Hand-over from my visit to a parcel carrier that serves hill villages from three depots. Its vans need an hour for a trip of a few kilometres by air. It wants a parcel delivery hexacopter, fifty a year, flown and looked after by its own depot staff.

**Load.** The parcel is the carrier's standard carton, 320 x 260 x 200 mm, up to 5 kg. Much of the trade is hot meals, so the carton must stay level fore and aft while the aircraft leans by up to 15°. Gusts can double its weight. One person loads it at the depot, standing. In the village nobody helps, and the carton may fall 120 mm at most.

**Flight.** 36 minutes on a charge, out loaded and home empty, at 2.6 kW on average, which is what the depot can recharge between trips. Its chargers take six-cell lithium packs. The licence allows 25 kg at take-off and asks for a red and a green side light. If one rotor stops, the aircraft must still come down under control.

**Ground.** It lands in light rain on wet grass with tussocks up to 50 mm, sometimes on one foot first with 1.5 times its weight. The launch bay gives it 2.6 m each way with the rotors turning. The van's rack takes 1,200 mm wide, 1,700 long and 450 high, with the propellers off. Staff must be able to make the aircraft safe at the aircraft itself before they handle it.

**Money.** Parts at no more than €9,000 an aircraft, and no more than €15,000 for all tooling together.

**Us.** We have milling, turning, sheet-metal, composite and paint shops and an electronics bench, with suppliers for castings, mouldings, forming, printing, extrusions, springs, rubber and gears.

# The design

**What 25 kg and one dead rotor ask of a motor**

With 5 kg of parcel, 20 kg is left for the aircraft. In hover each rotor lifts 25 × 9.8 / 6 = 41 N. If one stops, its opposite number must be throttled back too, and four rotors carry everything at 61 N each. I ask for 82 N at full thrust, twice the hover share, so that four give 328 N against 245.

I estimate 1.5 N·m at 2,500 rpm in hover. Torque rises with thrust, so 82 N needs 3 N·m. A bought outrunner, 100 mm across and rated 1.5 N·m with 3 at peak, just covers both without a gearbox; with no margin on an estimate, the torque must be measured before release.

**Propellers that fit the bay**

Large discs save power, but the bay ends at 2.6 m. With 29 inch propellers the tips span 2,346 mm across and 2,136 along, and neighbouring discs stay at least 64 mm apart. The same layout scaled to 32 inch would span 2.59 m, which leaves nothing for placing the aircraft.

**A frame with a hole in the middle**

Arms from a central hub are the light, usual answer. Here the hub would lie across the top of the carton, which would then have to be loaded from below, at knee height or lower. I use a ladder instead: two booms 800 mm apart and two cross tubes 540 apart. That leaves 775 by 515 mm clear between tubes, open at the top for loading and at the bottom for release.

The tubes are bought carbon, 25 by 22 mm. A front arm stands 400 mm out of its fitting, so 82 N gives 32.8 N·m and 53 MPa. Milled 6061 tees join the tubes with epoxy, and a dowel sets each tube's angle while it cures.

**Two arms fold**

The motors span 1,710 by 1,500 mm. The length fits the van and the width doesn't, so only the side arms fold. Plug-in arms would put a power connector's wear and a fitting mistake into every trip.

A fold pin alone isn't enough. Its 0.05 mm of play in bushes that span 17.8 mm lets a motor 342 mm away rattle by about 1 mm, and more as they wear. A sleeve therefore screws along the arm and wedges on a 1 in 10 taper of the fork. It carries 82 N × 307 mm = 25 N·m at about 14 MPa. Folded, the same sleeve screws up against the fork's ears and locks the arm there.

At the boom the moment is 33 N·m, which would twist the boom tubes. A milled spar, 28 by 6 mm, takes it on to the side deck's upright web. If it carried all of it, it would see 42 MPa.

**Keeping the meals level**

Tilting six motors would need six more drives. I tilt the carton: a cradle hangs on two 8 mm stub shafts in ball bearings and swings ±20°. Its axis lies 31 mm above the carton's centre, so the load tends to hang level and not to tip over.

Contents 30 mm off centre need 5 × 9.8 × 0.03 = 1.5 N·m, and twice that in a gust. A standard 3.2 N·m servo drives a 50 mm lever from a 20 mm crank. That gives 2.5 N·m rated and 8 at peak in mid-travel, and more toward the ends.

**Letting go**

The carton rides 105 mm above the ground. Two floor doors that met in the middle would be over 160 mm wide and would strike the grass. A winch is heavy and can snag, and the allowed drop makes it unnecessary. So a narrow flap along each side reaches 15.5 mm under the carton. It swings down by up to 53°, where its tip stands 15 mm outside the carton.

At 2 g each flap carries 49 N, at worst 51.5 mm from its hinge. On a 17 mm horn that pulls the link with 148 N. Held square on the 10 mm crank it would be 1.5 N·m, above the servo's rated 1. The crank therefore runs about 7° past dead centre on to a stop, and a lost signal leaves the flap locked.

**Energy and wiring**

Four six-cell packs of 22 Ah hold 1.95 kWh. Using 80 % of that at 2.6 kW gives 0.6 h. Two packs would halve the energy, and six would add 5 kg. Two in series give 44.4 V, and two strings share the load. The packs stand beside the cradle, two a side, where they lift out under the cover.

Each side has a power board that fuses three arms at 40 A. The arm leads run inside the tubes. At each fold the lead lies in a spiral wrap, bends round the tongue's eye and draws its slack from an arch over the deck. Each motor's controller sits in the pod below it, and a hood covers the part of that pocket beside the motor against rain.

Once the rotors have stopped, a latching button in the cover's tail blocks all motor and servo pulses. Pulling the pack plugs is the full disconnect. A contactor could itself end a flight, so there is none. The red and green lamps screw into the fold forks.

**What fifty a year and €15,000 allow**

An injection mould for a cover nearly 800 mm long would use up the tooling money alone, and laid-up carbon costs hours on every aircraft. The nose, tail and cover are vacuum-formed ASA, one simple mould each, shaped to draw straight off.

Brackets, flaps, lids, feet and pack troughs are sintered nylon. It needs no tool and allows hooks, ribs and closed boxes in one piece. Decks, tray, cradle plates and holder ends are laser-cut 5052 sheet, 1.5 mm thick. Most loaded fittings are milled or turned 6061; at one to four hundred a year a die would not pay.

**Legs on wet grass**

A leg screws under each tee: a 12 by 10 mm carbon tube with a 76 mm foot. One foot first means 1.5 × 245 = 368 N, perhaps on the rim 38 mm off centre. That is 14 N·m, or 159 MPa of bending in the tube. At 27.5 kg it is 175, with sideways drag still to be worked out. The tube runs down through the foot, so that the nylon doesn't carry this moment at its neck.

**Order of building and service**

The camera and button brackets are threaded on the cross tubes, and the ladder is bonded. The decks come up from below with their clamp saddles, and caps close over the tubes. Spars and pack holders follow. The cradle is built on the bench and hung in its bearings. Then come tray, nose, tail, motor pods, side arms and legs.

In service the cover comes off upward and backward, once two quarter-turn latches are open and three ball catches are pulled. Packs, carton and flight board are then in reach.

**Check against the note**

- Carton: met; the room is 326 by 266 mm.
- Parcel of 5 kg: the cradle is sized for it, but missed within the licence; see take-off mass.
- Level at 15° of lean: met, with 20° each way.
- Fall of 120 mm: met on level ground, at 105; missed where the feet stand on tall tussocks. There it can be 105 + 50 = 155 mm, and a carton hung 35 mm lower would have its flaps open into the grass: does the carrier accept 155, or can the villages keep a landing spot mown?
- Standing loader: missed on the floor, where it means stooping; met from above with the aircraft on a table. Has each depot one?
- Tussocks of 50 mm: met with the cradle level; apart from the legs, the lowest point is the tail's lip, at 62.
- Launch bay: met, 2.35 by 2.14 m.
- Van: met, 1,047 by 1,500 by 406 mm.
- Six-cell packs and side lights: met, four packs and two lamps.
- Making safe: missed. Staff must reach the button across rotors that are still armed; a switch worked from outside the discs must be added.
- Take-off mass: missed. The budget is 20 kg without the parcel, but the parts add up to nearer 22.5, so a full parcel makes 27.5. Full thrust is still 1.83 times that. Loaded hover then takes about 1.65 N·m, a tenth over the motor's rating. Weight must come out, or parcels be limited to 2.5 kg. The packs are about 10 kg of it, so lighter six-cell packs of the same energy must be found; their price and peak current have to be checked.
- 36 minutes at 2.6 kW: missed by the sum. Hover at 25 kg takes 6 × 10 A × 44.4 V = 2.66 kW; with weight to the power 1.5, 27.5 kg out takes 3.07 and 22.5 home 2.27. The mean of 2.67 gives 35 minutes. At 25 and 20 kg it would be 2.3 kW, so the weight must come out; then it is to be tested.
- One rotor stopped: thrust suffices, 328 N against 270 at 27.5 kg, but the other motors run well above their rated torque. Control isn't shown: neighbours turn opposite ways, so with the aircraft held level the rest can correct its heading one way only. Canted motors, or a descent that lets the heading go, must be designed; then control and heating are to be tested.
- Gusts that double the weight: missed with a soft, wet carton, which could slip off the flaps; see the hazard below.
- One-foot landing, gusts with a sound carton, rain and release without help: to be tested.
- Cost: not costed; parts and the three moulds must be priced before release. Formed shells, printed nylon, cut sheet and bought tubes and drives serve it.

One hazard and two other points stay open. A carton pushed to one side rests on only 12.5 mm of the far flap, so a soft, wet carton is a risk. It could drop out in flight, so before release the flaps must reach further under it; how far, a soaked carton loaded to 2 g has to show, and longer flaps, once open, hang nearer both the grass and the falling carton. The model still has the short flaps, and the heavy packs too. The side arms are slender: I expect about 3 mm of rise at full thrust and a natural frequency near 30 Hz, which the rotors pass on the way to 42; the shake there must be worked out, and the arms stiffened if need be. And the packs stay live until someone pulls their plugs; a disconnect outside the cover isn't in the model yet.

design.py (build123d, millimetres) builds the pieces and their assembly, and ends with product, the parts list, where each made piece names the folder of its shop programs. Its other words: bodies: what moves as one, the first standing still; joins: how the copies of a body hold; joints: a tree, each at 0 in the pose drawn; after: joints that move first; holds_by: the pair that keeps a setting, or hand, or load; loose: taken away before the rest moves; stops: copies that meet at the end of a range; loops: pins that close a linkage; springs: their two ends; cables: drawn only; order: each copy with the way it comes from, and how far; show: about six seconds of the product at work; comes_out: pulls right out; bends: pressed aside as the other moves; in_place: wound, tied or threaded where it sits; yearly: how many are made in a year; spec: the ratings, loads, sizes and flows of such a product; drives: what moves each axis; tools: tool points with their payload; balances: it walks, flies, swims or balances. Part 1 of 5:

FILE: design.py
"""Parcel delivery hexacopter: a ladder of carbon tubes, six rotors, a levelling cradle with release flaps, and a three-piece shell.

The nose points to -y. Copies of a pair are numbered -x side first."""

import functools
import math

from build123d import *


# Airframe
AXIS_Z = 222  # all arm tubes
BOOM_X, SIDE_ROTOR_X, END_ROTOR_Y = 400, 805, 700
FRONT_Y, REAR_Y = -250, 290  # cross tubes and legs
TUBE_D, TUBE_BORE = 25, 22
SOCKET_D, SOCKET_DEPTH = 25.2, 35  # 0.1 of epoxy all round the tube
LEAD_IN = 0.5
DOWEL, DOWEL_IN = (3, 6), 22  # a dowel from below clocks each tube while its epoxy cures, this far from the tube's end
DOWEL_FIT, DOWEL_BOND = DOWEL[0] - 0.02, DOWEL[0] + 0.2  # pressed into aluminium, set in the epoxy in nylon
FITTING, FITTING_ROUND, FITTING_FILLET = 30, 12, 8  # section of tees and forks, its edge radius, and the radius between branches
TEE_FLOOR, TEE_WAY, TEE_WAY_Z = 15, 12, 4.5  # where the tubes end, and the cable way above the leg's stud
LEG_SEAT_D, LEG_SEAT_DEPTH, LEG_THREAD = 24, 1.5, 10  # M10 x 1

# Side arm fold; x from the boom's axis. A sleeve screws along the arm root: spread, it wedges on the fork's taper; folded, it butts on the ears.
FORK_FLOOR, FORK_WAY, FORK_PORT, FORK_INLET = 12, 20, 17, 21  # the cable port is wider inboard of the boom
FORK_STUB_W, FORK_STUB_ROUND, FORK_BOLTS, FORK_BOLT_DEPTH = 35, 27, (26, 17), 12  # a stub reaches in to the deck's lip and takes four M4
LINER_PLAY, LINER_WALL, LINER_FLANGE, LINER_END = 0.3, 1, (23.6, 1.5), -9
LINER_LANE, LINER_COLLAR, LINER_BELL = 8.4, 20, (14.4, 10)  # the side arm's lead slides in a lane of its own
FORK_END, FORK_ROUND_END, FORK_CORNER, FORK_EAR_X = 80, 38, 2, 54
FOLD_PIN, FOLD_ANGLE, FOLD_BUTT = (63, 10.5), 90, 98
FORK_SLOT, FORK_THROAT, FORK_BACK = 18, 52, -9  # between the ears; x of the slot's floor and y of its round back
TAPER_D, TAPER = 27.2, 1 / 10  # at the butt
TONGUE, TONGUE_R, TONGUE_BLEND, TONGUE_FILLET, ROOT_BAR = 15.8, 9, 6, 1, 43
ROOT_WAY, ROOT_WAY_Y, ROOT_BORE, ROOT_FLOOR = 10, -3.6, 17, 108
WRAP_D, CONDUIT_BORE, CONDUIT_WALL, CONDUIT_NOSE, CONDUIT_PLUG = 7.8, 8, 0.8, 75, 6  # the lead crosses the fold in a spiral wrap, and enters the arm by a conduit
GRIP_Y, GRIP_D, GRIP_BITE, GRIP_TIES_X, GRIP_END = -2.2, 9.4, 0.1, (123, 130), 134.5  # two ties press it on the conduit's tail
GRIP_MIDDLE, CABLE_TIE, CABLE_TIE_HEAD = GRIP_Y + (GRIP_D - WRAP_D) / 2 + GRIP_BITE, (2.5, 1), (5, 4.7, 3.6)
ROOT_NECK, ROOT_END, ROOT_SPIGOT_D, ROOT_SPIGOT_L, ROOT_RUN_OUT = 100.5, 116, 21.8, 40, 2.5  # the tube is bonded on the spigot
SLEEVE, SLEEVE_D = (83, 125), 33
SLEEVE_DRAW = 3  # the sleeve is relieved so far beyond the fork's tip, and clears its shoulder by as much, so that only the taper stops it
SLEEVE_THREAD, SLEEVE_PITCH, SLEEVE_BORE, SLEEVE_RELIEF, SLEEVE_RELIEF_D = 27, 1.5, 25.4, (116.5, 119.5), 27.4
DRAG_RING, DRAG_RING_X, DRAG_GROOVE = 1.5, 122.2, (27.5, 2)  # an O-ring on the tube keeps the sleeve from creeping
LOCK_FREE, LOCK_OUT = 360 * (FOLD_BUTT + 1.5 - SLEEVE[0]) / SLEEVE_PITCH, 360 * (ROOT_END + 1 - FOLD_BUTT) / SLEEVE_PITCH
LAMP_X, LAMP_THREAD, FOLD_PIN_D, FOLD_BUSH_D, STOP_PIN_D = 6, 5, 6, 8, 4
FORK_EAR_Y = FOLD_PIN[1] + SLEEVE[0] - FOLD_PIN[0]
FOLD_STOP = (sum(FOLD_PIN) - TUBE_D / 2 - STOP_PIN_D / 2, FORK_EAR_Y - 5)
FORK_REAMED = ((FOLD_PIN, FOLD_PIN_D + 0.02), (FOLD_STOP, STOP_PIN_D - 0.02))

# Motor pods, motors and propellers; x outward from the motor's axis, z from the tube's
POD, POD_NOSE, POD_MOUTH, POD_FLOOR, POD_STEP, POD_WAY = 32, 24, -102, -58, -56, 14
POD_TOP, POD_FLANGE, POD_FLANGE_T, POD_FLANGE_R = 9, 52, 4, 5.5
POD_ROOM, POD_ROOM_W, POD_ROOM_R, POD_ROOM_FLOOR = (-54, 17), 24, 6, -9.5  # for the speed controller
POD_SCREWS_X = (-88, -66)  # these screws pass through the tube's wall, and so set the motor upright
POD_DRAIN_X, POD_DRAIN = -45, 3
MOTOR_D, MOTOR_H, MOTOR_SEAT, MOTOR_SEAT_D = 100, 28, 32, 34
MOTOR_HOLES, HUB_CIRCLE = 41, 23  # four M4 on a square; four M3 on a circle
MOTOR_SHAFT, MOTOR_BEARING, MOTOR_BEARINGS_Z = 15, (15, 17.9, 24, 5), (2, 15)  # 6802
STATOR_D, STATOR_Z, STATOR_H, STATOR_TEETH, MAGNET_POLES, MOTOR_LEAD_R = 92, 8, 12, 36, 42, 22.5
CONTROLLER, CONTROLLER_X = (50, 22, 12), -9
POD_PLUG_Z, POD_SOCKET_POTTED, PHASE_BOSS, PHASE_LEAD = -2.5, 8, (6, 10, 4), 2.3  # an XT60I socket and the motor's leads are potted into the controller
HOOD_END, HOOD_ROOF, HOOD_PLAY, HOOD_SLOT = -29, 1.5, 0.25, 11.2  # a hood shuts the pocket beside the motor and stands behind the plug
POD_COIL, POD_COIL_R, POD_COIL_TURNS = (-236, -84), 7, 2.25  # the cores lie in loose turns in the tube: 28 of slack, to plug the controller above its pocket
HUB_L, HUB_W, HUB_H, HUB_PLATE, BLADE_PIVOT = 74, 28, 18, 3.5, 25
BLADE_ROWS = ((31, 17, 8, 0), (56, 26, 7, 14), (90, 50, 6.5, 21), (135, 62, 5.5, 16), (200, 56, 4.5, 11), (280, 42, 3, 8), (335, 29, 2, 7), (368, 11, 1.4, 6))  # 29 x 9.5 inch: radius, chord, thickness, twist

# Legs
LEG_D, LEG_BORE, LEG_SOCKET_D = 12, 10, 12.2
SOCKET_TOP_D, SOCKET_NECK_D, SOCKET_CONE, SOCKET_L, SOCKET_STUD, SOCKET_FLOOR, SOCKET_SCREW = 23, 15, 37, 66, 12, 8, 16
SOCKET_COLLAR, RELIEF_D, RELIEF_W, THREAD_LEAD = 4, 8.6, 2, 0.7
SOCKET_FLATS, SOCKET_RIVET, RIVET_D, RIVET_HOLE, LEG_SCREW = 21, 60, 2.4, 2.5, (4, 6)
FOOT_D, FOOT_RIM, FOOT_DOME, FOOT_NECK_D, FOOT_H, FOOT_FLOOR, SOLE_T, SOLE_BORE = 76, 2, 12, 16, 44, 3.5, 1.5, 60
FOOT_BLEND = 4

# Side decks and their clamps
SHEET, BEND_R = 1.5, 1.5
DECK_Y = (FRONT_Y + 14, REAR_Y - 14)
WEB_X, DECK_Z, DECK_EDGE_X, WEB_TOP, WEB_FLANGE_X = 206, 204.5, 345, 268, 219
SILL_X, SILL_TOP, SILL_Y, SILL_RELIEF = 381, 240.5, (-214, 262), 6  # the deck's lip turns out under the cover's edge
DECK_TOP = DECK_Z + SHEET
WEB_SLOPE = ((246, 263), (DECK_Y[1], 240))  # the web falls away under the cover
CLAMPS_X, CLAMP_D, CLAMP_T, CLAMP_TAIL, CLAMP_TAIL_T, CLAMP_SCREWS = (223, 312), 32, 12, 38, 9, (24, 33)
CAP_SCREWS, CAP_EAR, CAP_EAR_T, CAP_NIP = 17, 21, 10, 0.5  # two M3 at 0.8 N m press 9 MPa on the tube
CLAMP_BORE = TUBE_D + 0.03
BACKING_T, BACKING_L, BACKING_EDGE, BACKING_R = 3, 29, 7, 2  # the deck rests on a plate under each clamp, not on the screws' heads
BACKING_REACH = CLAMPS_X[0] - WEB_X - SHEET - BEND_R  # under an inner clamp it reaches the foot of the web
CLINCH_HOLE, M3_CLEAR, M4_CLEAR, PILOT, PILOT_DEPTH, INSERT_HOLE, GROMMET_HOLE, TIE_GROMMET = 4.2, 3.4, 4.5, 2.3, 10, 4, 12, 30
WEB_WINDOWS = ((50, 60), (120, 60), (178, 36))  # middle and length
DECK_WINDOWS = ((316, 25, 34, 78), (316, 115, 34, 78), (270, 250, 56, 30))
TIE_HOLE, SERVO_LEAD_HOLE, BUTTON_LEAD_HOLE = (-186, 245), (-70, 226), (209, 226)  # y and z in the web
LIP_HOLE, FORK_STUB = FORK_INLET + 1, BOOM_X - DECK_EDGE_X
SPAR_H, SPAR_T, SPAR_Y, SPAR_FOOT_T, SPAR_FILLET = 28, 6, (-24, -50), 8, 5.5  # a spar carries each side arm's moment from the fork to the deck's web, in front of the packs
SPAR_PAD, SPAR_PAD_SCREWS, SPAR_STEP, SPAR_STEP_R = (10, 22, 12), 10, 22, 3  # its end is stepped down, and the sensors' leads pass under it
DOWN_SENSOR, DOWN_SENSOR_HOLE, DOWN_SENSOR_SCREWS = (262, 205), 14, 24
ARM_LEAD, THROTTLE_LEAD, LAMP_LEAD, CORE_RISES = 3.6, 1.6, 1.5, (2.6, -1, -3.6)  # an arm's two 2.5 mm2 cores lie over its throttle core
ARM_LANES_X, ARM_LANE_Z, COMB_Y, COMB_T, COMB_SCREWS_X = (327.5, 333, 338.5), 240, -66, 8, (329, 337)
SENSOR_LANE_X, CLIPS_Y, CLIP_H, CLIP_BORE = 214, (-110, 20, 145), 5, 6.6
PACK_LEAD, SIGNAL_LEAD, COAX = 6.5, 3, 1.3  # pack and tie leads are 8 AWG
PARCEL_CLIPS = ((-105, 250), (-140, 250))  # y and z on the -x web, for the parcel sensor's lead
HANGERS_X, HANGER_Y, HANGER, HANGER_SCREWS = (-150, -50, 50, 150), -189.5, (14, 10), 7.2  # under the tray they hold all leads that cross the bay ahead of the cradle
HANGER_TIE_Z, HANGER_SIGNAL_Z = (236, 244), (251, 255.5)

# Packs and their holders
PACK, PACK_X, PACK_Y, PACK_PITCH, PACK_Z = (64, 91, 206), 254, 70, 96, 114  # 6S 22 Ah
PACK_OUTLET, PACK_OUTLET_Y, PACK_OUTLET_Z = (16, 20, 50), -28, 169  # it holds the fuse and the protection board
HOLDER_Z, HOLDER_FOOT, HOLDER_IN, HOLDER_OUT, HOLDER_HALF, HOLDER_WALL = 107, 35.2, -49, 64, 96, 1.6  # x from the packs' middle
HOLDER_SHOULDER, HOLDER_FLANGE, HOLDER_FLANGE_SCREWS, HOLDER_FLANGE_Y = 194, 17, (-28, 50), 10.5
HOLDER_SCREWS = ((-22, 110.5), (22, 110.5), (38.5, 131), (44.5, 150), (50.5, 169), (57, 188), (-43, 188))
HOLDER_BOSS, HOLDER_RIBS_Y, HOLDER_RIB = 6.8, (-48, 0, 48), (2.5, 4)  # height and width of the ribs outside
STRAP_W, STRAP_T, BRIDGE_T, RIB_Y, PACK_PLAY = 20, 1.2, 3, 14, 1.5
PACK_PAD, PACK_PAD_Z = (60, 88, 1), 159  # between each pack and the end plate

# Parcel and cradle; y from the parcel's middle
PARCEL, PARCEL_WALL, PARCEL_Y, PARCEL_PLAY, CARRY_Z = (320, 260, 200), 3, -15, 3, 105
PIVOT_Z, LEVEL_RANGE = 236, 20
GUIDE_Z, GUIDE_H, GUIDE_SIDE, GUIDE_END, GUIDE_LEG, GUIDE_SIDE_SCREWS, GUIDE_END_SCREWS = 242, 100, 5, 10, 22, 40, 26
GUIDE_X, GUIDE_Y = PARCEL[0] / 2 + PARCEL_PLAY, PARCEL[1] / 2 + PARCEL_PLAY
SIDE_X, END_Y = GUIDE_X + GUIDE_SIDE, GUIDE_Y + GUIDE_END  # inner faces of the cradle's plates
SIDE_OUT = SIDE_X + SHEET
SIDE_Z, END_H = (126, 296), 70
STUB_FLANGE, STUB_FLANGE_T, STUB_PILOT, STUB_SHOULDER, STUB_CIRCLE = 27, 4, 10, 10.5, 19
PIVOT_BEARING, BEARING_X = (8, 10.6, 16, 5), 178  # 688
HOUSING_D, HOUSING_BORE, HOUSING_FLANGE, HOUSING_FLANGE_T, HOUSING_CIRCLE = 22, 14, 42, 3, 34
STUB_SEAT_D, HOUSING_SEAT_D = PIVOT_BEARING[0] - 0.01, PIVOT_BEARING[2] - 0.01  # g6 and M7
STUB_PILOT_L, STUB_SHOULDER_L, HOUSING_REACH = SHEET - 0.1, BEARING_X - SIDE_OUT, WEB_X + SHEET - BEARING_X
STUB_L = STUB_SHOULDER_L + PIVOT_BEARING[3] - 0.2
PARCEL_SENSOR, PARCEL_SENSOR_SCREWS = (0, 266), 18  # y and z on the side plate

# Standard 40 x 20 servo with a 25-tooth spline; z from the underside of its ears
SERVO_L, SERVO_W, SERVO_EARS, SERVO_EAR_T, SERVO_HOLES = 40.4, 20, 54.5, 2.5, (49.5, 10)
SERVO_UP, SERVO_DOWN, SERVO_AXIS, SERVO_COLLAR, SERVO_SPLINE, SERVO_ARM_TOP, SERVO_BOSS_TOP = 10, 26.7, 10.1, 1.6, 5.9, 16.6, 19
SERVO_MID, SERVO_ARM_W, SERVO_ARM_T = SERVO_AXIS - SERVO_L / 2, 7.5, 3.5
SERVO_SCREWS = [(SERVO_MID + u * SERVO_HOLES[0] / 2, v * SERVO_HOLES[1] / 2) for u in (-1, 1) for v in (-1, 1)]
LINK_T, LINK_W, SMALL_BUSH_D, SMALL_BUSH_FLANGE = 5, 10, 5.5, 0.75
PIN_D, PIN_THREAD_L, PIN_SHOULDER, LONG_SHOULDER, LONG_INSERT = 4, 7, 6, 10, 8  # shoulder screws with M3, and their inserts

# Levelling drive
LEVEL_SERVO, LEVEL_CRANK, LEVEL_LEVER, LEVEL_LEAN = (-95, 250), 20, 50, 11
LEVEL_WAY = Vector(0, -math.sin(math.radians(LEVEL_LEAN)), math.cos(math.radians(LEVEL_LEAN)))
LEVEL_FACE_X = WEB_X - SERVO_BOSS_TOP
LEVEL_CRANK_PIN = Vector(LEVEL_FACE_X, *LEVEL_SERVO) + LEVEL_WAY * LEVEL_CRANK
LEVEL_LEVER_PIN = Vector(LEVEL_FACE_X, PARCEL_Y, PIVOT_Z) + LEVEL_WAY * LEVEL_LEVER
LEVEL_LINK = (LEVEL_LEVER_PIN - LEVEL_CRANK_PIN).length
POST_D, POST_TIP_D, POST_LAND, POST_L = 14, 8, 3, LEVEL_FACE_X - PIN_SHOULDER - SIDE_OUT

# Release flaps; x and z of the +x one
FLAP_HINGE, FLAP_OPEN, FLAP_HALF, FLAP_KNUCKLE = (196, 118), 40, 120.6, 4.5
FLAP_WIDE = 53  # they swing on to this angle, so that a cocked carton falls clear
FLAP_REACH, FLAP_ROOT, FLAP_TIP_T, FLAP_KEEL = 51.5, 28, 3, 6
FLAP_HORN, CLEVIS_GAP, CLEVIS_CHEEK, SPRING_Y, SPRING_EYE_Z = (-17, 4), 6.4, 3.3, -75, 172
RELEASE_SERVO, RELEASE_SERVO_Y, RELEASE_CRANK = (180.5, 158), -21, 10
RELEASE_HALF, RELEASE_END_T, RELEASE_WALL, RELEASE_TOP, RELEASE_SCREWS_Z = 130, 8, 1.6, 186, (132, 181.5)
RELEASE_BOX, BULKHEAD_FOOT = (12, 129.1), 119  # y and z where the housing's closed section begins
BULKHEAD_SCREWS = [(RELEASE_SERVO_Y - 13.5, z) for z in (123, 178)]
RELEASE_FACE_Y = RELEASE_SERVO_Y + SERVO_BOSS_TOP
CLEVIS_Y = RELEASE_FACE_Y - (CLEVIS_GAP - PIN_SHOULDER) / 2
CRANK_STOP, CRANK_STOP_L = (RELEASE_SERVO_Y + SERVO_ARM_TOP - SERVO_ARM_T / 2, RELEASE_SERVO[1] + RELEASE_CRANK), 8  # a screw through the side plate
SPRING_D, SPRING_WIRE, SPRING_HOOK, SPRING_FREE = 6, 0.7, 4.5, 32

# Avionics
TRAY_Y, TRAY_HALF, TRAY_LIP, TRAY_SCREWS_X, TRAY_SCREWS_Y, TRAY_GROMMET = (-274, -180), 219, 22, 214, (-226, -194), (76, -198)
TRAY_TOP = WEB_TOP + SHEET
FLIGHT_BOARD, FLIGHT_Y, FLIGHT_HOLES = (96, 64, 1.6), -228, (86, 54)
FLIGHT_BASE, DAMPERS, DAMPER_D, DAMPER_H, DAMPER_THREAD = (130, 68, 3), (116, 48), 12, 20, 4.2  # 135 g on 2 N/mm: 19 Hz, against 42 of the rotors in hover
LID_WALL, LID_PLAY, LID_POST, LID_SEAT, LID_ROOM = 1.2, 0.6, 8.6, 2, 3  # the roof lies low, so that every plug stands proud of it
FLIGHT_SOCKETS = {  # x, y, turn and ways of each JST GH socket
    "link -x": (-42, 0, 90, 15), "link +x": (42, 0, -90, 15), "satellite -x": (-27, -26, 0, 6), "satellite +x": (27, -26, 0, 6),
    "receiver -x": (-9, -26, 0, 4), "receiver +x": (9, -26, 0, 4), "range": (-28, 26, 180, 4), "parcel": (-13, 26, 180, 4), "modem": (6, 26, 180, 6), "arming": (28, 26, 180, 4)}
POWER_BOARD, POWER_AT, POWER_HOLES, STANDOFF_H = (100, 124, 2), (288, -140), (90, 114), 8
BOARD_CORNER, BOARD_HOLE = 3, 3.2
BULK_CAPS_AT = (37, -11)
POWER_HUMPS = (((7, -14), (82, 49, 5.6)), ((7, 17), (34, 20, 5.6)), (BULK_CAPS_AT, (23.5, 12, 11.2)))  # the roof rises over coils, fuses and capacitors
PACK_SOCKETS, TIE_SOCKET = ((-26, 48), (26, 48)), (-2.5, -29)  # XT90
ARM_SOCKETS = ((0, 20), (0, 4), (0, -12))  # XT60I: side, front and rear rotor
SERVO_SOCKETS, AUX_SOCKETS, DATA_SOCKETS, LINK_SOCKET = ((-20, 27), (-33, 27)), ((-42, 16), (42, 16)), ((-7.5, 57), (7.5, 57)), (0, -54)  # JST XH, XH, XH and GH
XT90_PINS, XT60_PINS, XT60_SIGNAL, XT60_BLADE = (11, 6.2), (7.2, 4.5), 3.65, (2, 1)  # pitch, and hole in the board; place and size of the signal blade's slot
XT90, XT60, GH_H, XH_H = (21, 10.5, 21, 14), (16, 8.2, 16, 8), 7.3, 10  # length, width, height of the socket and of the plug above it
MODEM, MODEM_HOLES = (70, 60, 20), (60, 50)
RECEIVER, RECEIVER_AT = (47, 25, 14), (172, -211)
MAST_AT, MAST_H, SATELLITE_D, SATELLITE_H = (115, -245), 30, 50, 16
TRAY_WINDOWS = ((112, -203, 40, 22), (148, -250, 34, 26), (84, -246, 24, 32))

# Camera, arming button and aerials
RING_WALL, BUTTON_AT, BUTTON_D, BUTTON_L, BUTTON_HOLE, BUTTON_PANEL = 2.5, (0, 279, 276.4), 16, 26, 20, (24, 2.5)  # the button lies flush in the cover's tail
CAMERA_AT, CAMERA_DIP, CAMERA_HOLE, CAMERA_D, CAMERA_L, CAMERA_BACK = (0, -250, 190), 30, 15, 16, 30, 5
CAMERA_BOSS, CAMERA_SCREW_L = (13.5, 0, -19), 6
BLADE_AERIAL_AT, BLADE_AERIAL_L, SMA_THREAD, SMA_HOLE = (-146, -258, 197), 152, 6.35, 6.8
BLADE_AERIAL_D, AERIAL_BOOT, AERIAL_KNUCKLE, AERIAL_KNUCKLE_Z = (11, 4.5), (20, 3.5), 14, 15  # at root and tip; the boot's diameter and height
FORK_AERIAL_AT, FORK_BAR_X, FORK_BAR_Z, FORK_SCREWS_X, FORK_CROTCH_Z, FORK_SPREAD, WHIP_D, WHIP_L = (369, -224), 322, 194, (327, 336), 140, 13, 5, 30

# Shell: side sections, as y and z at each distance from the middle, from the front seam backward
SHELL_WALL, GLUE = 1.2, 0.1
SEAL_W, SEAL_LAP, SILL_SEAL, SEAL_BITE = 4, 6, (6, 7), 0.3  # foam strips all round the cover's rim, drawn as it squeezes them by 30 %, with 25 N in all
NOSE_SCREW_AT, NOSE_FINGER = (185, -306, 306), 12
COVER_ROWS = {  # behind the shoulders
    0: ((-373, 381), (-363, 394), (-338, 403), (-285, 406), (-200, 401), (-110, 392), (-30, 383), (55, 371), (150, 347), (215, 316), (290, 272), (360, 228), (420, 188)),
    40: ((-368, 375), (-358, 388), (-333, 398), (-282, 402), (-200, 398), (-110, 390), (-30, 382), (55, 370), (150, 346), (215, 315), (290, 271), (358, 228), (417, 190)),
    100: ((-349, 355), (-339, 368), (-315, 378), (-270, 383), (-200, 384), (-110, 381), (-30, 375), (55, 366), (150, 343), (215, 312), (290, 268), (352, 230), (405, 197)),
    180: ((-321, 320), (-312, 332), (-292, 343), (-255, 351), (-195, 360), (-112, 366), (-30, 363), (55, 357), (150, 340), (215, 307), (288, 263), (340, 232), (380, 208)),
    240: ((-302, 291), (-294, 302), (-277, 311), (-245, 317), (-190, 322), (-110, 330), (-25, 340), (60, 341), (155, 333), (218, 298), (280, 260), (324, 237), (357, 218)),
    300: ((-287, 265), (-279, 274), (-264, 281), (-235, 285), (-185, 289), (-105, 300), (-20, 331), (60, 337), (155, 327), (218, 287), (272, 256), (308, 243), (335, 228)),
    320: ((-283, 258), (-276, 266), (-262, 272), (-232, 276), (-183, 279), (-105, 288), (-20, 319), (60, 328), (153, 315), (216, 276), (270, 253), (304, 243), (328, 231)),
    350: ((-278, 249), (-271, 255), (-258, 259), (-228, 261), (-180, 263), (-105, 268), (-20, 285), (60, 290), (150, 282), (212, 260), (266, 248), (299, 243), (321, 235)),
    366: ((-275, 245), (-269, 249), (-256, 252), (-226, 253), (-180, 254), (-105, 256), (-20, 264), (60, 267), (150, 263), (212, 251), (264, 246), (296, 243), (317, 238)),
    382: ((-273, 241), (-267, 244), (-254, 245), (-224, 245), (-180, 245), (-105, 245), (-20, 245), (60, 245), (150, 245), (212, 245), (262, 244), (294, 243), (314, 240))}
NOSE_ROWS = {
    0: ((-370, 379), (-356, 350), (-339, 319), (-316, 279), (-307, 265), (-298, 252), (-282, 229), (-262, 204), (-232, 173), (-198, 151)),
    40: ((-365, 373), (-352, 345), (-335, 315), (-312, 279), (-306, 265), (-300, 251), (-284, 229), (-262, 204), (-232, 174), (-199, 152)),
    100: ((-346, 353), (-333, 327), (-318, 302), (-301, 274), (-303, 261), (-306, 247), (-290, 226), (-264, 203), (-235, 179), (-205, 162)),
    180: ((-318, 318), (-308, 301), (-298, 285), (-290, 269), (-298, 255), (-306, 241), (-295, 222), (-271, 206), (-246, 195), (-221, 188)),
    240: ((-299, 289), (-293, 282), (-288, 274), (-285, 264), (-293, 251), (-300, 236), (-292, 218), (-272, 206), (-252, 200), (-232, 197)),
    300: ((-284, 263), (-284, 259), (-284, 255), (-286, 250), (-290, 242), (-292, 230), (-286, 216), (-272, 206), (-256, 200), (-240, 197)),
    350: ((-275, 247), (-276, 244), (-277, 241), (-279, 237), (-281, 232), (-282, 224), (-278, 213), (-269, 205), (-258, 200), (-246, 197)),
    382: ((-270, 239), (-271, 237), (-272, 235), (-273, 232), (-274, 228), (-275, 221), (-272, 212), (-266, 205), (-258, 201), (-249, 198))}
TAIL_ROWS = {  # from the rear seam down to the lip
    0: ((417, 186), (395, 160), (360, 128), (315, 98), (262, 75), (205, 62)),
    40: ((414, 188), (393, 163), (359, 132), (315, 103), (262, 81), (205, 68)),
    100: ((402, 195), (383, 175), (353, 151), (313, 128), (262, 111), (208, 102)),
    180: ((377, 206), (363, 195), (342, 185), (310, 177), (268, 173), (222, 172)),
    240: ((354, 216), (346, 207), (333, 199), (309, 194), (279, 192), (247, 192)),
    300: ((332, 226), (329, 216), (321, 206), (305, 199), (285, 197), (262, 197)),
    382: ((312, 237), (313, 228), (311, 215), (303, 204), (290, 200), (272, 200))}
SHELLS = {"cover": (COVER_ROWS, -8), "nose": (NOSE_ROWS, 114), "tail": (TAIL_ROWS, -130)}  # rows, and the tilt of the forming plane about x

# How the shell is held
RIB_T, PAD_T, PAD_X = 8, 3, (172, 232)
NOSE_RIB_SCREWS, TAIL_RIB_SCREWS = ((-227, 252), (-212, 252)), ((230, 250), (243, 230))
LIFT_LEAN, LIFT = 30, 240  # the cover comes off upward and backward
LIFT_WAY = Vector(0, math.sin(math.radians(LIFT_LEAN)), math.cos(math.radians(LIFT_LEAN)))
FRONT_CATCH_AT, TAIL_CATCH_AT, COVER_POST_D = (180, -238.5, 286), (0, 376, 185), 13  # three ball studs click into rubber sockets as the cover goes on
CATCH_BALL, CATCH_NECK, CATCH_DEPTH, CATCH_COLLAR, CATCH_THREAD = 8, 5, 5, (12, 3), (4, 7)
CATCH_HOLE, CATCH_PANEL, CATCH_FLANGE, CATCH_L, CATCH_THROAT = 14, 2, (17, 2), 11, 6
CATCH_SEAT, CATCH_CHEEK, CATCH_INSERT = (30, 22), 6, 8
COVER_PIN_AT, COVER_PIN_D, COVER_PIN_L, PIN_PAD = (358, -130, SILL_TOP), 6, 14, (26, 44)  # a leaning pin hooks each side under its sill
POST_PAD_Y, POST_PAD_W, POST_WEB_T, LATCH_PAD_D = (-296, -150), 24, 3, 40
LATCH_AT, LATCH_H, LATCH_SPIGOT, KEEPER, KEEPER_T = (185, 236, 262), 29, 18, 26, 5
LATCH_HOLE = LATCH_SPIGOT + 1
STUD_D, STUD_HEAD, STUD_HEAD_H, STUD_WING, STUD_GAP, STUD_PLAY, CROSS_PIN = 6, 18, 8, (6, 5.5), 1.8, 0.3, (2.5, 12)
KEYHOLE, DETENT, DETENT_W, LATCH_LUG = (14.4, 4.1), 1.2, 2.7, (6, 3.5)  # the cross pin drops into a groove, and lugs stop it at both ends of its turn
LATCH_SPRING_D, LATCH_SPRING_WIRE, LATCH_SPRING_COILS, LATCH_SPRING_L, LATCH_SPRING_FREE = 9.4, 1, 5, 11.5, 18  # 19 N

SIDES = (-1, 1)
LOW, HIGH = (Align.CENTER, Align.CENTER, Align.MIN), (Align.CENTER, Align.CENTER, Align.MAX)
X, Y, Z = Vector(1, 0, 0), Vector(0, 1, 0), Vector(0, 0, 1)


def facing(point, way, toward=None):
    """A place at the point whose z is the way given, and whose x is toward."""
    return Plane(origin=point, z_dir=way, x_dir=toward).location


def square(width, length):
    return [(u * width / 2, v * length / 2) for u in SIDES for v in SIDES]


def circle_of(diameter, count, start=0):
    return [(diameter / 2 * math.cos(a), diameter / 2 * math.sin(a)) for a in (math.radians(start + 360 * k / count) for k in range(count))]


def turned(point, degrees):
    return tuple(Vector(point).rotate(Axis.Z, degrees))[:2]


def shell_plane(name):
    return Plane.XY.rotated((SHELLS[name][1], 0, 0))


def on_side(shape, side):
    """The +x piece as it is, or its mirror image for the -x side."""
    with BuildPart() as piece:
        add(shape if side > 0 else shape.mirror(Plane.YZ))
    return piece.part


def taper_at(x):
    return TAPER_D + TAPER * (FOLD_BUTT - x)


def socket(depth, diameter=SOCKET_D):
    """A blind bore below z = 0 with a lead-in."""
    with BuildPart() as bore:
        Cylinder(diameter / 2, depth, align=HIGH)
        Cone(diameter / 2, diameter / 2 + LEAD_IN, LEAD_IN, align=HIGH)
    return bore.part


# The crank shuts the flap and runs on 7 degrees past dead centre to its stop, so that the parcel's weight locks it.
HORN_SHUT, HORN_OPEN, HORN_WIDE = [Vector(FLAP_HINGE) + Vector(turned(FLAP_HORN, angle)) for angle in (0, FLAP_OPEN, FLAP_WIDE)]
RELEASE_LINK = (Vector(RELEASE_SERVO) - HORN_SHUT).length + RELEASE_CRANK
CRANK_OPEN, CRANK_WIDE = [math.degrees(math.atan2(reach.Y, reach.X) + math.acos((reach.length**2 + RELEASE_CRANK**2 - RELEASE_LINK**2) / (2 * reach.length * RELEASE_CRANK)))
                          for reach in (HORN_OPEN - Vector(RELEASE_SERVO), HORN_WIDE - Vector(RELEASE_SERVO))]
CRANK_SHUT = math.degrees(math.acos((SIDE_X + CRANK_STOP_L + SERVO_ARM_W / 2 - RELEASE_SERVO[0]) / RELEASE_CRANK))
CRANK_RANGE = [round(angle - CRANK_OPEN, 1) for angle in (CRANK_WIDE, CRANK_SHUT)]
CRANK_PIN = Vector(RELEASE_SERVO) + Vector(turned((RELEASE_CRANK, 0), CRANK_OPEN))
SPRING_TOP = Vector(HORN_OPEN.X, SPRING_EYE_Z)
SPRING_L = (SPRING_TOP - HORN_OPEN).length - 2 * SPRING_HOOK


# ---------------------------------------------------------------- airframe

def make_tube(length, diameter=TUBE_D, bore=TUBE_BORE):
    with BuildPart() as tube:
        Cylinder(diameter / 2, length, align=LOW)
        Hole(bore / 2)
    return tube.part


def make_frame_tube(length, dowels, pod=False):
    """Its holes are drilled in one jig: those for the dowels face +x, and those for a pod's screws lie square to them."""
    with BuildPart() as tube:
        add(make_tube(length))
        with Locations(*[facing(Z * z, X) for z in dowels]):
            Cylinder(DOWEL[0] / 2, TUBE_D, align=LOW, mode=Mode.SUBTRACT)
        if pod:
            with Locations(*[facing(Z * (length + x - POD_FLOOR), Y) for x in POD_SCREWS_X]):
                Hole(1.5)
    return tube.part


TEE_DOWELS = [way * (TEE_FLOOR + DOWEL_IN) for way in (X, Y, -Y)]
FORK_DOWELS = [way * (FORK_FLOOR + DOWEL_IN) for way in (Y, -Y)]


def tee_outline(half, reach, stub=0):
    """Plan of a fitting: a barrel along y, a branch along +x, and on a fork a stub along -x."""
    with BuildSketch() as plan:
        Rectangle(FITTING, 2 * half)
        Rectangle(reach, FITTING, align=(Align.MIN, Align.CENTER))
        if stub:
            Rectangle(stub, FORK_STUB_W, align=(Align.MAX, Align.CENTER))
        fillet([v for v in plan.vertices() if abs(abs(v.X) - FITTING / 2) < 0.1 and abs(v.Y) < half - 0.1], FITTING_FILLET)
    return plan.sketch


def rounded_tee(half, reach, stub=0):
    """The same with its long edges rounded. On a fork the rounding runs out on branch and stub, in the sweep of the cutter."""
    with BuildPart() as body:
        with BuildSketch() as plan:
            add(tee_outline(half, reach, stub))
            for way, run_out, width in ((1, FORK_ROUND_END, FITTING), (-1, FORK_STUB_ROUND, FORK_STUB_W)) if stub else ():
                wall = way * (run_out + FITTING_FILLET / 2)
                with Locations((wall + way * reach / 2, 0)):
                    Rectangle(reach, 2 * half)
                fillet([v for v in plan.vertices() if abs(v.X - wall) + abs(abs(v.Y) - width / 2) < 0.1], FITTING_FILLET / 2)
        extrude(amount=FITTING / 2, both=True)
        rims = body.edges().group_by(Axis.Z)
        fillet([e for e in rims[0] + rims[-1] if abs(e.center().Y) < half - 0.1 and abs(e.center().X) < reach - 0.1], FITTING_ROUND)
    return body.part


def make_corner_tee():
    half = TEE_FLOOR + SOCKET_DEPTH
    with BuildPart() as tee:
        add(rounded_tee(half, half))
        with Locations(*[facing(way * half, way) for way in (X, Y, -Y)]):
            add(socket(SOCKET_DEPTH), mode=Mode.SUBTRACT)
        with Locations(facing(Z * TEE_WAY_Z, Y)):
            Hole(TEE_WAY / 2)
        with Locations(facing(-Z * FITTING / 2, -Z)):
            CounterBoreHole(LEG_THREAD / 2, LEG_SEAT_D / 2, LEG_SEAT_DEPTH, FITTING / 2 + TEE_WAY_Z)
        with Locations(*TEE_DOWELS):
            Cylinder(DOWEL_FIT / 2, FITTING, align=HIGH, mode=Mode.SUBTRACT)
    return tee.part


def fork_outline(end=FORK_END):
    """Plan of the fork: a tee whose ears reach out on the side to which the arm folds."""
    with BuildSketch() as plan:
        add(tee_outline(FORK_FLOOR + SOCKET_DEPTH, end, FORK_STUB))
        with Locations((FORK_EAR_X, 0)):
            Rectangle(end - FORK_EAR_X, FORK_EAR_Y, align=Align.MIN)
        corner = lambda y: [v for v in plan.vertices() if abs(v.X - FORK_EAR_X) + abs(v.Y - y) < 0.1]
        fillet(corner(FITTING / 2), FITTING_FILLET)
        fillet(corner(FORK_EAR_Y), FORK_CORNER)
    return plan.sketch


def make_fold_fork():
    half = FORK_FLOOR + SOCKET_DEPTH
    with BuildPart() as fork:
        extrude(fork_outline(), amount=FITTING / 2, both=True)
        add(rounded_tee(half, FORK_END + 1, FORK_STUB), mode=Mode.INTERSECT)
        with Locations(facing(X * FORK_END, X)):
            Cone(taper_at(FORK_END) / 2, TAPER_D / 2, FOLD_BUTT - FORK_END, align=LOW)
        chamfer(fork.edges().sort_by(Axis.X)[-1], LEAD_IN)
        with BuildSketch(Plane.YZ.offset(FORK_THROAT)):
            with Locations((FORK_BACK + FITTING, 0)):
                SlotOverall(2 * FITTING, FORK_SLOT)
        extrude(amount=FOLD_BUTT - FORK_THROAT, mode=Mode.SUBTRACT)
        with Locations(*[facing(way * half, way) for way in (Y, -Y)]):
            add(socket(SOCKET_DEPTH), mode=Mode.SUBTRACT)
        Cylinder(FORK_WAY / 2, 2 * half, rotation=(90, 0, 0), mode=Mode.SUBTRACT)
        with Locations(facing(-X * FORK_STUB, -X, Y)):
            CounterBoreHole(FORK_PORT / 2, FORK_INLET / 2, FORK_STUB, FORK_STUB + FORK_THROAT + 1)
            add(socket(LEAD_IN, FORK_INLET), mode=Mode.SUBTRACT)
            with Locations(*square(*FORK_BOLTS)):
                Hole(2, FORK_BOLT_DEPTH)  # M4
        for spot, diameter in FORK_REAMED:
            with Locations(spot):
                Hole(diameter / 2)
        with Locations((LAMP_X, 0)):
            Cylinder(LAMP_THREAD / 2, FITTING, align=LOW, mode=Mode.SUBTRACT)
        with Locations(*FORK_DOWELS):
            Cylinder(DOWEL_FIT / 2, FITTING, align=HIGH, mode=Mode.SUBTRACT)
    return fork.part


SPAR_SEAT, SPAR_END = -FORK_STUB - SHEET, WEB_X + SHEET - BOOM_X  # x of the lip's and of the web's face, from the boom's axis
LINER_START = SPAR_SEAT - SPAR_FOOT_T
LINER_L = FORK_THROAT - LINER_START
SPAR_PAD_HOLES = [(SPAR_Y[1] + end * SPAR_PAD_SCREWS / 2, 0) for end in SIDES]


def spar_outline():
    foot, pad = SPAR_SEAT - SPAR_FOOT_T, SPAR_END + SPAR_PAD[0]
    with BuildSketch() as plan:
        Polygon(*[(x, y + up * SPAR_T / 2) for x, y, up in ((foot, SPAR_Y[0], 1), (pad, SPAR_Y[1], 1), (pad, SPAR_Y[1], -1), (foot, SPAR_Y[0], -1))], align=None)
        with Locations((foot, FORK_STUB_W / 2)):
            Rectangle(SPAR_FOOT_T, FORK_STUB_W / 2 - SPAR_Y[0] + SPAR_T / 2, align=(Align.MIN, Align.MAX))
        with Locations((SPAR_END, SPAR_Y[1])):
            Rectangle(*SPAR_PAD[:2], align=(Align.MIN, Align.CENTER))
        corners = [(foot, SPAR_Y[0] + SPAR_T / 2), *[(pad, SPAR_Y[1] + up * SPAR_T / 2) for up in SIDES]]
        fillet([v for v in plan.vertices() if any(abs(v.X - x) + abs(v.Y - y) < 0.1 for x, y in corners)], SPAR_FILLET)
    return plan.sketch


def make_arm_spar():
    """About the fork. It is the same above and below, and is turned over for the other side."""
    with BuildPart() as spar:
        extrude(spar_outline(), amount=SPAR_H / 2, both=True)
        with BuildSketch(Plane.XZ):
            with Locations(*[(SPAR_END, up * (SPAR_PAD[2] + SPAR_H) / 2) for up in SIDES]):
                RectangleRounded(2 * SPAR_STEP, SPAR_H, SPAR_STEP_R)
        extrude(amount=SPAR_PAD[1] - SPAR_Y[1], mode=Mode.SUBTRACT)
        with Locations(facing(X * SPAR_SEAT, X, Y)):
            Hole(FORK_INLET / 2, SPAR_FOOT_T)
            with Locations(*square(*FORK_BOLTS)):
                Hole(M4_CLEAR / 2, SPAR_FOOT_T)
        with Locations(*[facing((SPAR_END, y, z), -X) for y, z in SPAR_PAD_HOLES]):
            Hole(2, SPAR_PAD[0])  # M4
    return spar.part


def make_port_liner():
    """The front and the rear arm's leads lie in its outer tube, which ends at the boom; the side arm's slides in the lane, up to a bell at the fold."""
    outer, collar, lane = (FORK_INLET - LINER_PLAY) / 2, (FORK_PORT - LINER_PLAY) / 2, LINER_LANE / 2
    inner, mouth, rim = outer - LINER_WALL, LINER_START - LINER_FLANGE[1], LINER_FLANGE[0] / 2
    with BuildPart() as liner:
        with BuildSketch() as section:
            Polygon((mouth, inner), (LINER_END, inner), (LINER_END, outer), (LINER_START, outer), (LINER_START, rim), (mouth, rim), align=None)
            Polygon((mouth, lane), (FORK_THROAT - LINER_BELL[1], lane), (FORK_THROAT, LINER_BELL[0] / 2), (FORK_THROAT, collar), (FORK_THROAT - LINER_COLLAR, collar),
                    (FORK_THROAT - LINER_COLLAR - collar, lane + LINER_WALL - 0.1), (mouth, lane + LINER_WALL - 0.1), align=None)
            fillet([v for v in section.vertices() if abs(v.X - mouth) + abs(v.Y - inner) < 0.1], LINER_FLANGE[1] - 0.3)
            fillet([v for v in section.vertices() if abs(v.X - mouth) + abs(v.Y - lane) < 0.1], LINER_WALL / 2)
        revolve(axis=Axis.X)
        with Locations(*[(LINER_START, 0, up * (lane + outer) / 2) for up in SIDES]):  # two webs carry the lane
            Box(LINER_END - LINER_START, LINER_WALL, inner - lane, align=(Align.MIN, Align.CENTER, Align.CENTER))
    return liner.part


def tongue_outline():
    """Plan of the arm root's tongue. Its eye is the former round which the lead bends, and the lead runs on along its flat side."""
    x, y = FOLD_PIN
    with BuildSketch() as plan:
        with Locations(FOLD_PIN):
            Circle(TONGUE_R)
        with Locations((x, y - TONGUE_R)):
            Rectangle(FOLD_BUTT - x, TUBE_D / 2 + TONGUE_R - y, align=Align.MIN)
        fillet([v for v in plan.vertices() if abs(v.Y - TUBE_D / 2) < 0.01 and v.X < FORK_END], TONGUE_BLEND)
    return plan.sketch


ROOT_TIP, ROOT_BACK = FOLD_PIN[0] - TONGUE_R - 0.5, ROOT_END + ROOT_SPIGOT_L
ROOT_PROFILE = (  # diameter and x, from the spigot's end
    (ROOT_SPIGOT_D - 2 * LEAD_IN, ROOT_BACK), (ROOT_SPIGOT_D, ROOT_BACK - LEAD_IN), (ROOT_SPIGOT_D, ROOT_END), (TUBE_D, ROOT_END), (SLEEVE_THREAD, ROOT_END - 1),
    (SLEEVE_THREAD, ROOT_NECK + ROOT_RUN_OUT), (TUBE_D, ROOT_NECK), (TUBE_D, FORK_END), (ROOT_BAR, FORK_END - TONGUE_R), (ROOT_BAR, ROOT_TIP))
SLEEVE_PROFILE = (  # diameter and x of its bore, from the mouth
    (taper_at(SLEEVE[0]) + LEAD_IN, SLEEVE[0]), (taper_at(SLEEVE[0] + LEAD_IN), SLEEVE[0] + LEAD_IN), (TAPER_D, FOLD_BUTT))


def make_arm_root():
    with BuildPart() as blank:
        with BuildSketch():
            Polygon((ROOT_BACK, 0), *[(x, diameter / 2) for diameter, x in ROOT_PROFILE], (ROOT_TIP, 0), align=None)
        revolve(axis=Axis.X)
    with BuildPart() as root:
        extrude(tongue_outline(), amount=TONGUE / 2, both=True)
        with Locations(X * FOLD_BUTT):
            Box(ROOT_BACK, ROOT_BAR, ROOT_BAR, align=(Align.MIN, Align.CENTER, Align.CENTER))
        fillet([e for e in root.edges() if abs(e.center().X - FOLD_BUTT) < 0.01 and e.length < TONGUE + 1 and e.center().Y < FOLD_PIN[1]], TONGUE_FILLET)
        add(blank.part, mode=Mode.INTERSECT)
        with Locations(facing(X * ROOT_BACK, X)):
            add(socket(ROOT_BACK - ROOT_FLOOR, ROOT_BORE), mode=Mode.SUBTRACT)
        with Locations(facing((FOLD_BUTT - TONGUE_FILLET, ROOT_WAY_Y, 0), -X)):
            Hole(ROOT_WAY / 2, ROOT_FLOOR + 1 - FOLD_BUTT + TONGUE_FILLET)
        with Locations(FOLD_PIN):
            Hole(FOLD_BUSH_D / 2)  # H7
        with Locations(X * (ROOT_END + DOWEL_IN)):
            Cylinder(DOWEL_FIT / 2, TUBE_D, align=HIGH, mode=Mode.SUBTRACT)
    return root.part


def make_lead_conduit():
    """About the fork. Its nose keeps the lead off the faces that shut; a plug seats it in the arm root, and the lead is tied on its tail."""
    outer, back = CONDUIT_BORE / 2 + CONDUIT_WALL, ROOT_FLOOR + CONDUIT_PLUG
    with BuildPart() as conduit:
        with Locations(facing(X * ROOT_FLOOR, X)):
            Cylinder((ROOT_BORE - LINER_PLAY) / 2, CONDUIT_PLUG, align=LOW)
        ribs = [x + end * (CABLE_TIE_HEAD[1] / 2 + 0.7) for x, end in ((GRIP_TIES_X[0], -1), (GRIP_TIES_X[0], 1), (GRIP_TIES_X[1], 1))]  # they keep the ties in place
        for start, length, radius in ((back, GRIP_END - back, GRIP_D / 2), *[(x - 0.5, 1, GRIP_D / 2 + CABLE_TIE[1]) for x in ribs]):
            with BuildSketch(Plane.YZ.offset(start)):
                with Locations((GRIP_MIDDLE, 0)):
                    Circle(radius)
                    Rectangle(GRIP_D, 2 * GRIP_D, align=(Align.MAX, Align.CENTER), mode=Mode.SUBTRACT)
                with Locations((GRIP_Y, 0)):
                    Circle(WRAP_D / 2, mode=Mode.SUBTRACT)
            extrude(amount=length)
        with Locations(facing((CONDUIT_NOSE, ROOT_WAY_Y, 0), X)):
            Cylinder(outer, back - CONDUIT_NOSE, align=LOW)
            Cylinder(CONDUIT_BORE / 2, GRIP_TIES_X[0] - CONDUIT_NOSE - CABLE_TIE_HEAD[1], align=LOW, mode=Mode.SUBTRACT)
        fillet(conduit.edges().group_by(Axis.X)[0].sort_by(SortBy.LENGTH)[0], CONDUIT_WALL / 2)
    return conduit.part


def make_fold_sleeve():
    """Knurled. Off its thread it still stays on the tube."""
    (mouth, back), (relief, lip), draw = SLEEVE, SLEEVE_RELIEF, FOLD_BUTT + SLEEVE_DRAW
    with BuildPart() as sleeve:
        with Locations(facing(X * mouth, X)):
            Cylinder(SLEEVE_D / 2, back - mouth, align=LOW)
        chamfer(sleeve.edges().filter_by(GeomType.CIRCLE), LEAD_IN)
        with BuildSketch():
            Polygon((mouth, 0), *[(x, diameter / 2) for diameter, x in SLEEVE_PROFILE], (FOLD_BUTT, SLEEVE_RELIEF_D / 2), (draw, SLEEVE_RELIEF_D / 2),
                    (draw, SLEEVE_THREAD / 2), (relief, SLEEVE_THREAD / 2), (relief, SLEEVE_RELIEF_D / 2),
                    (lip, SLEEVE_RELIEF_D / 2), (lip, SLEEVE_BORE / 2), (back, SLEEVE_BORE / 2), (back, 0), align=None)
        revolve(axis=Axis.X, mode=Mode.SUBTRACT)
        with Locations(facing(X * DRAG_RING_X, X)):
            Cylinder(DRAG_GROOVE[0] / 2, DRAG_GROOVE[1], mode=Mode.SUBTRACT)
    return sleeve.part


def pod_outline():
    with BuildSketch() as plan:
        with Locations((POD_MOUTH, 0)):
            Rectangle(POD_NOSE - POD / 2 - POD_MOUTH, POD, align=(Align.MIN, Align.CENTER))
        with Locations((POD_NOSE - POD / 2, 0)):
            Circle(POD / 2)
    return plan.sketch


def pod_flange():
    with BuildSketch() as plan:
        RectangleRounded(POD_FLANGE, POD_FLANGE, POD_FLANGE_R)
        add(pod_outline())
        fillet([v for v in plan.vertices() if abs(v.X + POD_FLANGE / 2) + abs(abs(v.Y) - POD / 2) < 0.1], 4)
    return plan.sketch

def pod_room():
    with BuildSketch() as plan:
        with Locations((sum(POD_ROOM) / 2, 0)):
            RectangleRounded(POD_ROOM[1] - POD_ROOM[0], POD_ROOM_W, POD_ROOM_R)
    return plan.sketch


def make_motor_pod():
    with BuildPart() as pod:
        extrude(pod_outline(), amount=POD / 2, both=True)
        rims = pod.edges().group_by(Axis.Z)
        fillet([e for e in rims[0] + rims[-1] if e.center().X > POD_MOUTH + 0.1], FITTING_ROUND)
        with BuildSketch(Plane.XY.offset(POD_TOP)):
            add(pod_flange())
            with Locations((POD_STEP, 0)):
                Rectangle(-POD_MOUTH, 2 * POD, align=(Align.MAX, Align.CENTER), mode=Mode.SUBTRACT)
        extrude(amount=-POD_FLANGE_T)
        with BuildSketch(Plane.XY.offset(POD_TOP - POD_FLANGE_T)):
            add(pod_outline())
            with Locations((POD_STEP, 0)):
                Rectangle(-POD_MOUTH, 2 * POD, align=(Align.MAX, Align.CENTER), mode=Mode.SUBTRACT)
        extrude(amount=-POD_FLANGE_T)
        with Locations((POD_STEP, 0, POD_TOP)):
            Box(-POD_MOUTH, POD_FLANGE, POD, align=(Align.MIN, Align.CENTER, Align.MIN), mode=Mode.SUBTRACT)
        with BuildSketch(Plane.XY.offset(POD_ROOM_FLOOR)):
            add(pod_room())
        extrude(amount=POD_TOP - POD_ROOM_FLOOR, mode=Mode.SUBTRACT)
        with Locations(facing(X * POD_MOUTH, -X)):
            add(socket(POD_FLOOR - POD_MOUTH), mode=Mode.SUBTRACT)
            Cylinder(POD_WAY / 2, POD_ROOM[0] + POD_ROOM_R - POD_MOUTH, align=HIGH, mode=Mode.SUBTRACT)
        with Locations(*square(MOTOR_HOLES, MOTOR_HOLES)):
            Hole(M4_CLEAR / 2)
        with Locations((POD_DRAIN_X, 0)):
            Hole(POD_DRAIN / 2)
        with Locations(*[facing((x, 0, 0), Y) for x in POD_SCREWS_X]):
            Hole(1.5)  # M3
    return pod.part


def make_plug_hood():
    """About the pod. It stands on the pocket's floor, and the motor's base holds it down."""
    controller_end = CONTROLLER_X - CONTROLLER[0] / 2
    plug_end = controller_end + POD_SOCKET_POTTED - XT60[2] - XT60[3]
    with BuildPart() as hood:
        with BuildSketch(Plane.XY.offset(POD_ROOM_FLOOR)):
            offset(pod_room(), -HOOD_PLAY)
        extrude(amount=POD_TOP - POD_ROOM_FLOOR)
        split(bisect_by=Plane.YZ.offset(HOOD_END), keep=Keep.BOTTOM)
        for start, width in ((controller_end, POD_ROOM_W), (plug_end, XT60[0] + 4 * HOOD_PLAY)):
            with Locations((start - HOOD_PLAY, 0, POD_TOP - HOOD_ROOF)):
                Box(CONTROLLER[0], width, POD, align=(Align.MIN, Align.CENTER, Align.MAX), mode=Mode.SUBTRACT)
        with BuildSketch(Plane.YZ.offset(POD_ROOM[0])):
            with Locations((0, POD_PLUG_Z + HOOD_SLOT / 2)):
                RectangleRounded(HOOD_SLOT, POD, 3, align=(Align.CENTER, Align.MAX))
        extrude(amount=plug_end - POD_ROOM[0], mode=Mode.SUBTRACT)
    return hood.part


def make_leg_socket():
    with BuildPart() as cone:
        with BuildSketch(Plane.XZ):
            Polygon((0, -SOCKET_L), (SOCKET_NECK_D / 2, -SOCKET_L), (SOCKET_NECK_D / 2, -SOCKET_CONE), (SOCKET_TOP_D / 2, -SOCKET_COLLAR), (SOCKET_TOP_D / 2, 0),
                    (RELIEF_D / 2, 0), (RELIEF_D / 2, RELIEF_W), (LEG_THREAD / 2, RELIEF_W), (LEG_THREAD / 2, SOCKET_STUD - THREAD_LEAD), (LEG_THREAD / 2 - THREAD_LEAD, SOCKET_STUD),
                    (0, SOCKET_STUD), align=None)
        revolve(axis=Axis.Z)
        with Locations(facing(-Z * SOCKET_L, -Z)):
            add(socket(SOCKET_L - SOCKET_FLOOR, LEG_SOCKET_D), mode=Mode.SUBTRACT)
        with Locations(facing(-Z * SOCKET_SCREW, -Y)):
            Cylinder(LEG_SCREW[0] / 2, SOCKET_TOP_D, align=LOW, mode=Mode.SUBTRACT)  # M4
        with Locations(facing(-Z * SOCKET_RIVET, X)):
            Cylinder(RIVET_HOLE / 2, SOCKET_NECK_D, align=LOW, mode=Mode.SUBTRACT)
        with Locations(*[facing(X * end * SOCKET_FLATS / 2, X * end) for end in SIDES]):  # for a spanner
            Box(SOCKET_CONE, SOCKET_CONE, SOCKET_COLLAR, align=LOW, mode=Mode.SUBTRACT)
    return cone.part


def make_leg():
    """About its socket's shoulder. It is bonded in; the screw's tip and the rivet pass through its wall."""
    with BuildPart() as leg:
        with Locations(-Z * (SOCKET_FLOOR + LEG_L)):
            add(make_tube(LEG_L, LEG_D, LEG_BORE))
        for depth, way, diameter in ((SOCKET_SCREW, -Y, LEG_SCREW[0] + 0.2), (SOCKET_RIVET, X, RIVET_HOLE)):
            with Locations(facing(-Z * depth, way)):
                Cylinder(diameter / 2, LEG_D, align=LOW, mode=Mode.SUBTRACT)
    return leg.part


def make_foot():
    """Solid. The leg reaches down through the dome, and takes the moment of a touch-down on the rim."""
    rim = SOLE_T + FOOT_RIM
    with BuildPart() as foot:
        with BuildSketch(Plane.XZ) as section:
            with BuildLine():
                Polyline((FOOT_NECK_D / 2, FOOT_DOME + 1), (FOOT_NECK_D / 2 - 0.5, FOOT_H), (0, FOOT_H), (0, SOLE_T), (FOOT_D / 2, SOLE_T), (FOOT_D / 2, rim))
                SagittaArc((FOOT_D / 2, rim), (FOOT_NECK_D / 2, FOOT_DOME + 1), -1.5)
            make_face()
            fillet([v for v in section.vertices() if abs(v.Y - FOOT_DOME - 1) < 0.1], FOOT_BLEND)
        revolve(axis=Axis.Z)
        with Locations(Z * FOOT_H):
            add(socket(FOOT_H - FOOT_FLOOR, LEG_SOCKET_D + 0.1), mode=Mode.SUBTRACT)
    return foot.part


def make_sole():
    with BuildPart() as sole:
        Cylinder(FOOT_D / 2 - 1, SOLE_T, align=LOW)
        Hole(SOLE_BORE / 2)
    return sole.part


def saddle_outline():
    """The lower half of a clamp, with a tail along +x; it stands on the deck with its -y side."""
    foot, tail = -CLAMP_D / 2, CLAMP_TAIL_T - CLAMP_D / 2
    with BuildSketch() as plan:
        Polygon((-CAP_EAR, 0), (-CAP_EAR, -CAP_EAR_T), (-CAP_EAR_T, foot), (CLAMP_TAIL, foot), (CLAMP_TAIL, tail), (CAP_EAR, tail), (CAP_EAR, 0), align=None)
        fillet([v for v in plan.vertices() if abs(v.X - CAP_EAR) + abs(v.Y - tail) < 0.1], 3.5)
        Circle(CLAMP_BORE / 2, mode=Mode.SUBTRACT)
    return plan.sketch


def cap_outline():
    with BuildSketch() as plan:
        Circle(CLAMP_D / 2)
        Rectangle(2 * CAP_EAR, 2 * CAP_EAR_T)
        fillet([v for v in plan.vertices() if abs(v.Y - CAP_EAR_T) < 0.1 and abs(v.X) < CLAMP_D / 2], 3.5)
        Circle(CLAMP_BORE / 2, mode=Mode.SUBTRACT)
        split(bisect_by=Plane.ZX.offset(CAP_NIP))
    return plan.sketch


def make_tube_clamp():
    """The deck is screwed solid to its tail; only the cap's screws squeeze the tube."""
    with BuildPart() as clamp:
        extrude(saddle_outline(), amount=CLAMP_T / 2, both=True)
        for spots, diameter in ((CLAMP_SCREWS, 4), ((-CAP_SCREWS, CAP_SCREWS), 3), ((0,), DOWEL_FIT)):  # M4, M3 and the dowel
            with Locations(*[facing(X * x, Y) for x in spots]):
                Hole(diameter / 2)
    return clamp.part


def make_clamp_cap():
    with BuildPart() as cap:
        extrude(cap_outline(), amount=CLAMP_T / 2, both=True)
        with Locations(*[facing(X * end * CAP_SCREWS, Y) for end in SIDES]):
            Hole(M3_CLEAR / 2)
    return cap.part


CLAMP_MIDDLE = sum(CLAMP_SCREWS) / 2
BACKING_HOLES = [(0, along - CLAMP_MIDDLE) for along in CLAMP_SCREWS]


def make_backing_plate():
    """Its wide side, -x, points to the deck's web."""
    with BuildPart() as plate:
        with BuildSketch():
            with Locations((BACKING_EDGE, 0)):
                RectangleRounded(BACKING_REACH + BACKING_EDGE, BACKING_L, BACKING_R, align=(Align.MAX, Align.CENTER))
            with Locations(*BACKING_HOLES):
                Circle(M4_CLEAR / 2, mode=Mode.SUBTRACT)
        extrude(amount=BACKING_T)
    return plate.part


# ---------------------------------------------------------------- decks, pack holders and tray

def bent_section(*corners):
    """The section of a bent sheet, from the corners of its middle line."""
    with BuildSketch() as section:
        with BuildLine():
            FilletPolyline(*corners, radius=BEND_R + SHEET / 2)
        trace(line_width=SHEET)
    return section.sketch


MIDDLE = SHEET / 2
DECK_SECTION = ((WEB_FLANGE_X, WEB_TOP - MIDDLE), (WEB_X + MIDDLE, WEB_TOP - MIDDLE), (WEB_X + MIDDLE, DECK_Z + MIDDLE), (DECK_EDGE_X - MIDDLE, DECK_Z + MIDDLE),
                (DECK_EDGE_X - MIDDLE, SILL_TOP - MIDDLE), (SILL_X, SILL_TOP - MIDDLE))
HOLDER_SECTION = ((MIDDLE, HOLDER_Z), (MIDDLE, DECK_Z - MIDDLE), (HOLDER_FLANGE, DECK_Z - MIDDLE))
TRAY_SECTION = ((TRAY_Y[0] + MIDDLE, WEB_TOP + TRAY_LIP), (TRAY_Y[0] + MIDDLE, WEB_TOP + MIDDLE), (TRAY_Y[1] - MIDDLE, WEB_TOP + MIDDLE), (TRAY_Y[1] - MIDDLE, WEB_TOP + TRAY_LIP))
CLAMP_HOLES = [(x, y + way * along) for y, way in ((FRONT_Y, 1), (REAR_Y, -1)) for x in CLAMPS_X for along in CLAMP_SCREWS]
HOLDER_HOLES = [(PACK_X + x, PACK_Y + end * (HOLDER_HALF + HOLDER_FLANGE_Y)) for end in SIDES for x in HOLDER_FLANGE_SCREWS]
POWER_POSTS = [(POWER_AT[0] + x, POWER_AT[1] + y) for x, y in square(*POWER_HOLES)]
DOWN_SENSOR_HOLES = [(DOWN_SENSOR[0] + end * DOWN_SENSOR_SCREWS / 2, DOWN_SENSOR[1]) for end in SIDES]
COMB_HOLES = [(x, COMB_Y) for x in COMB_SCREWS_X]
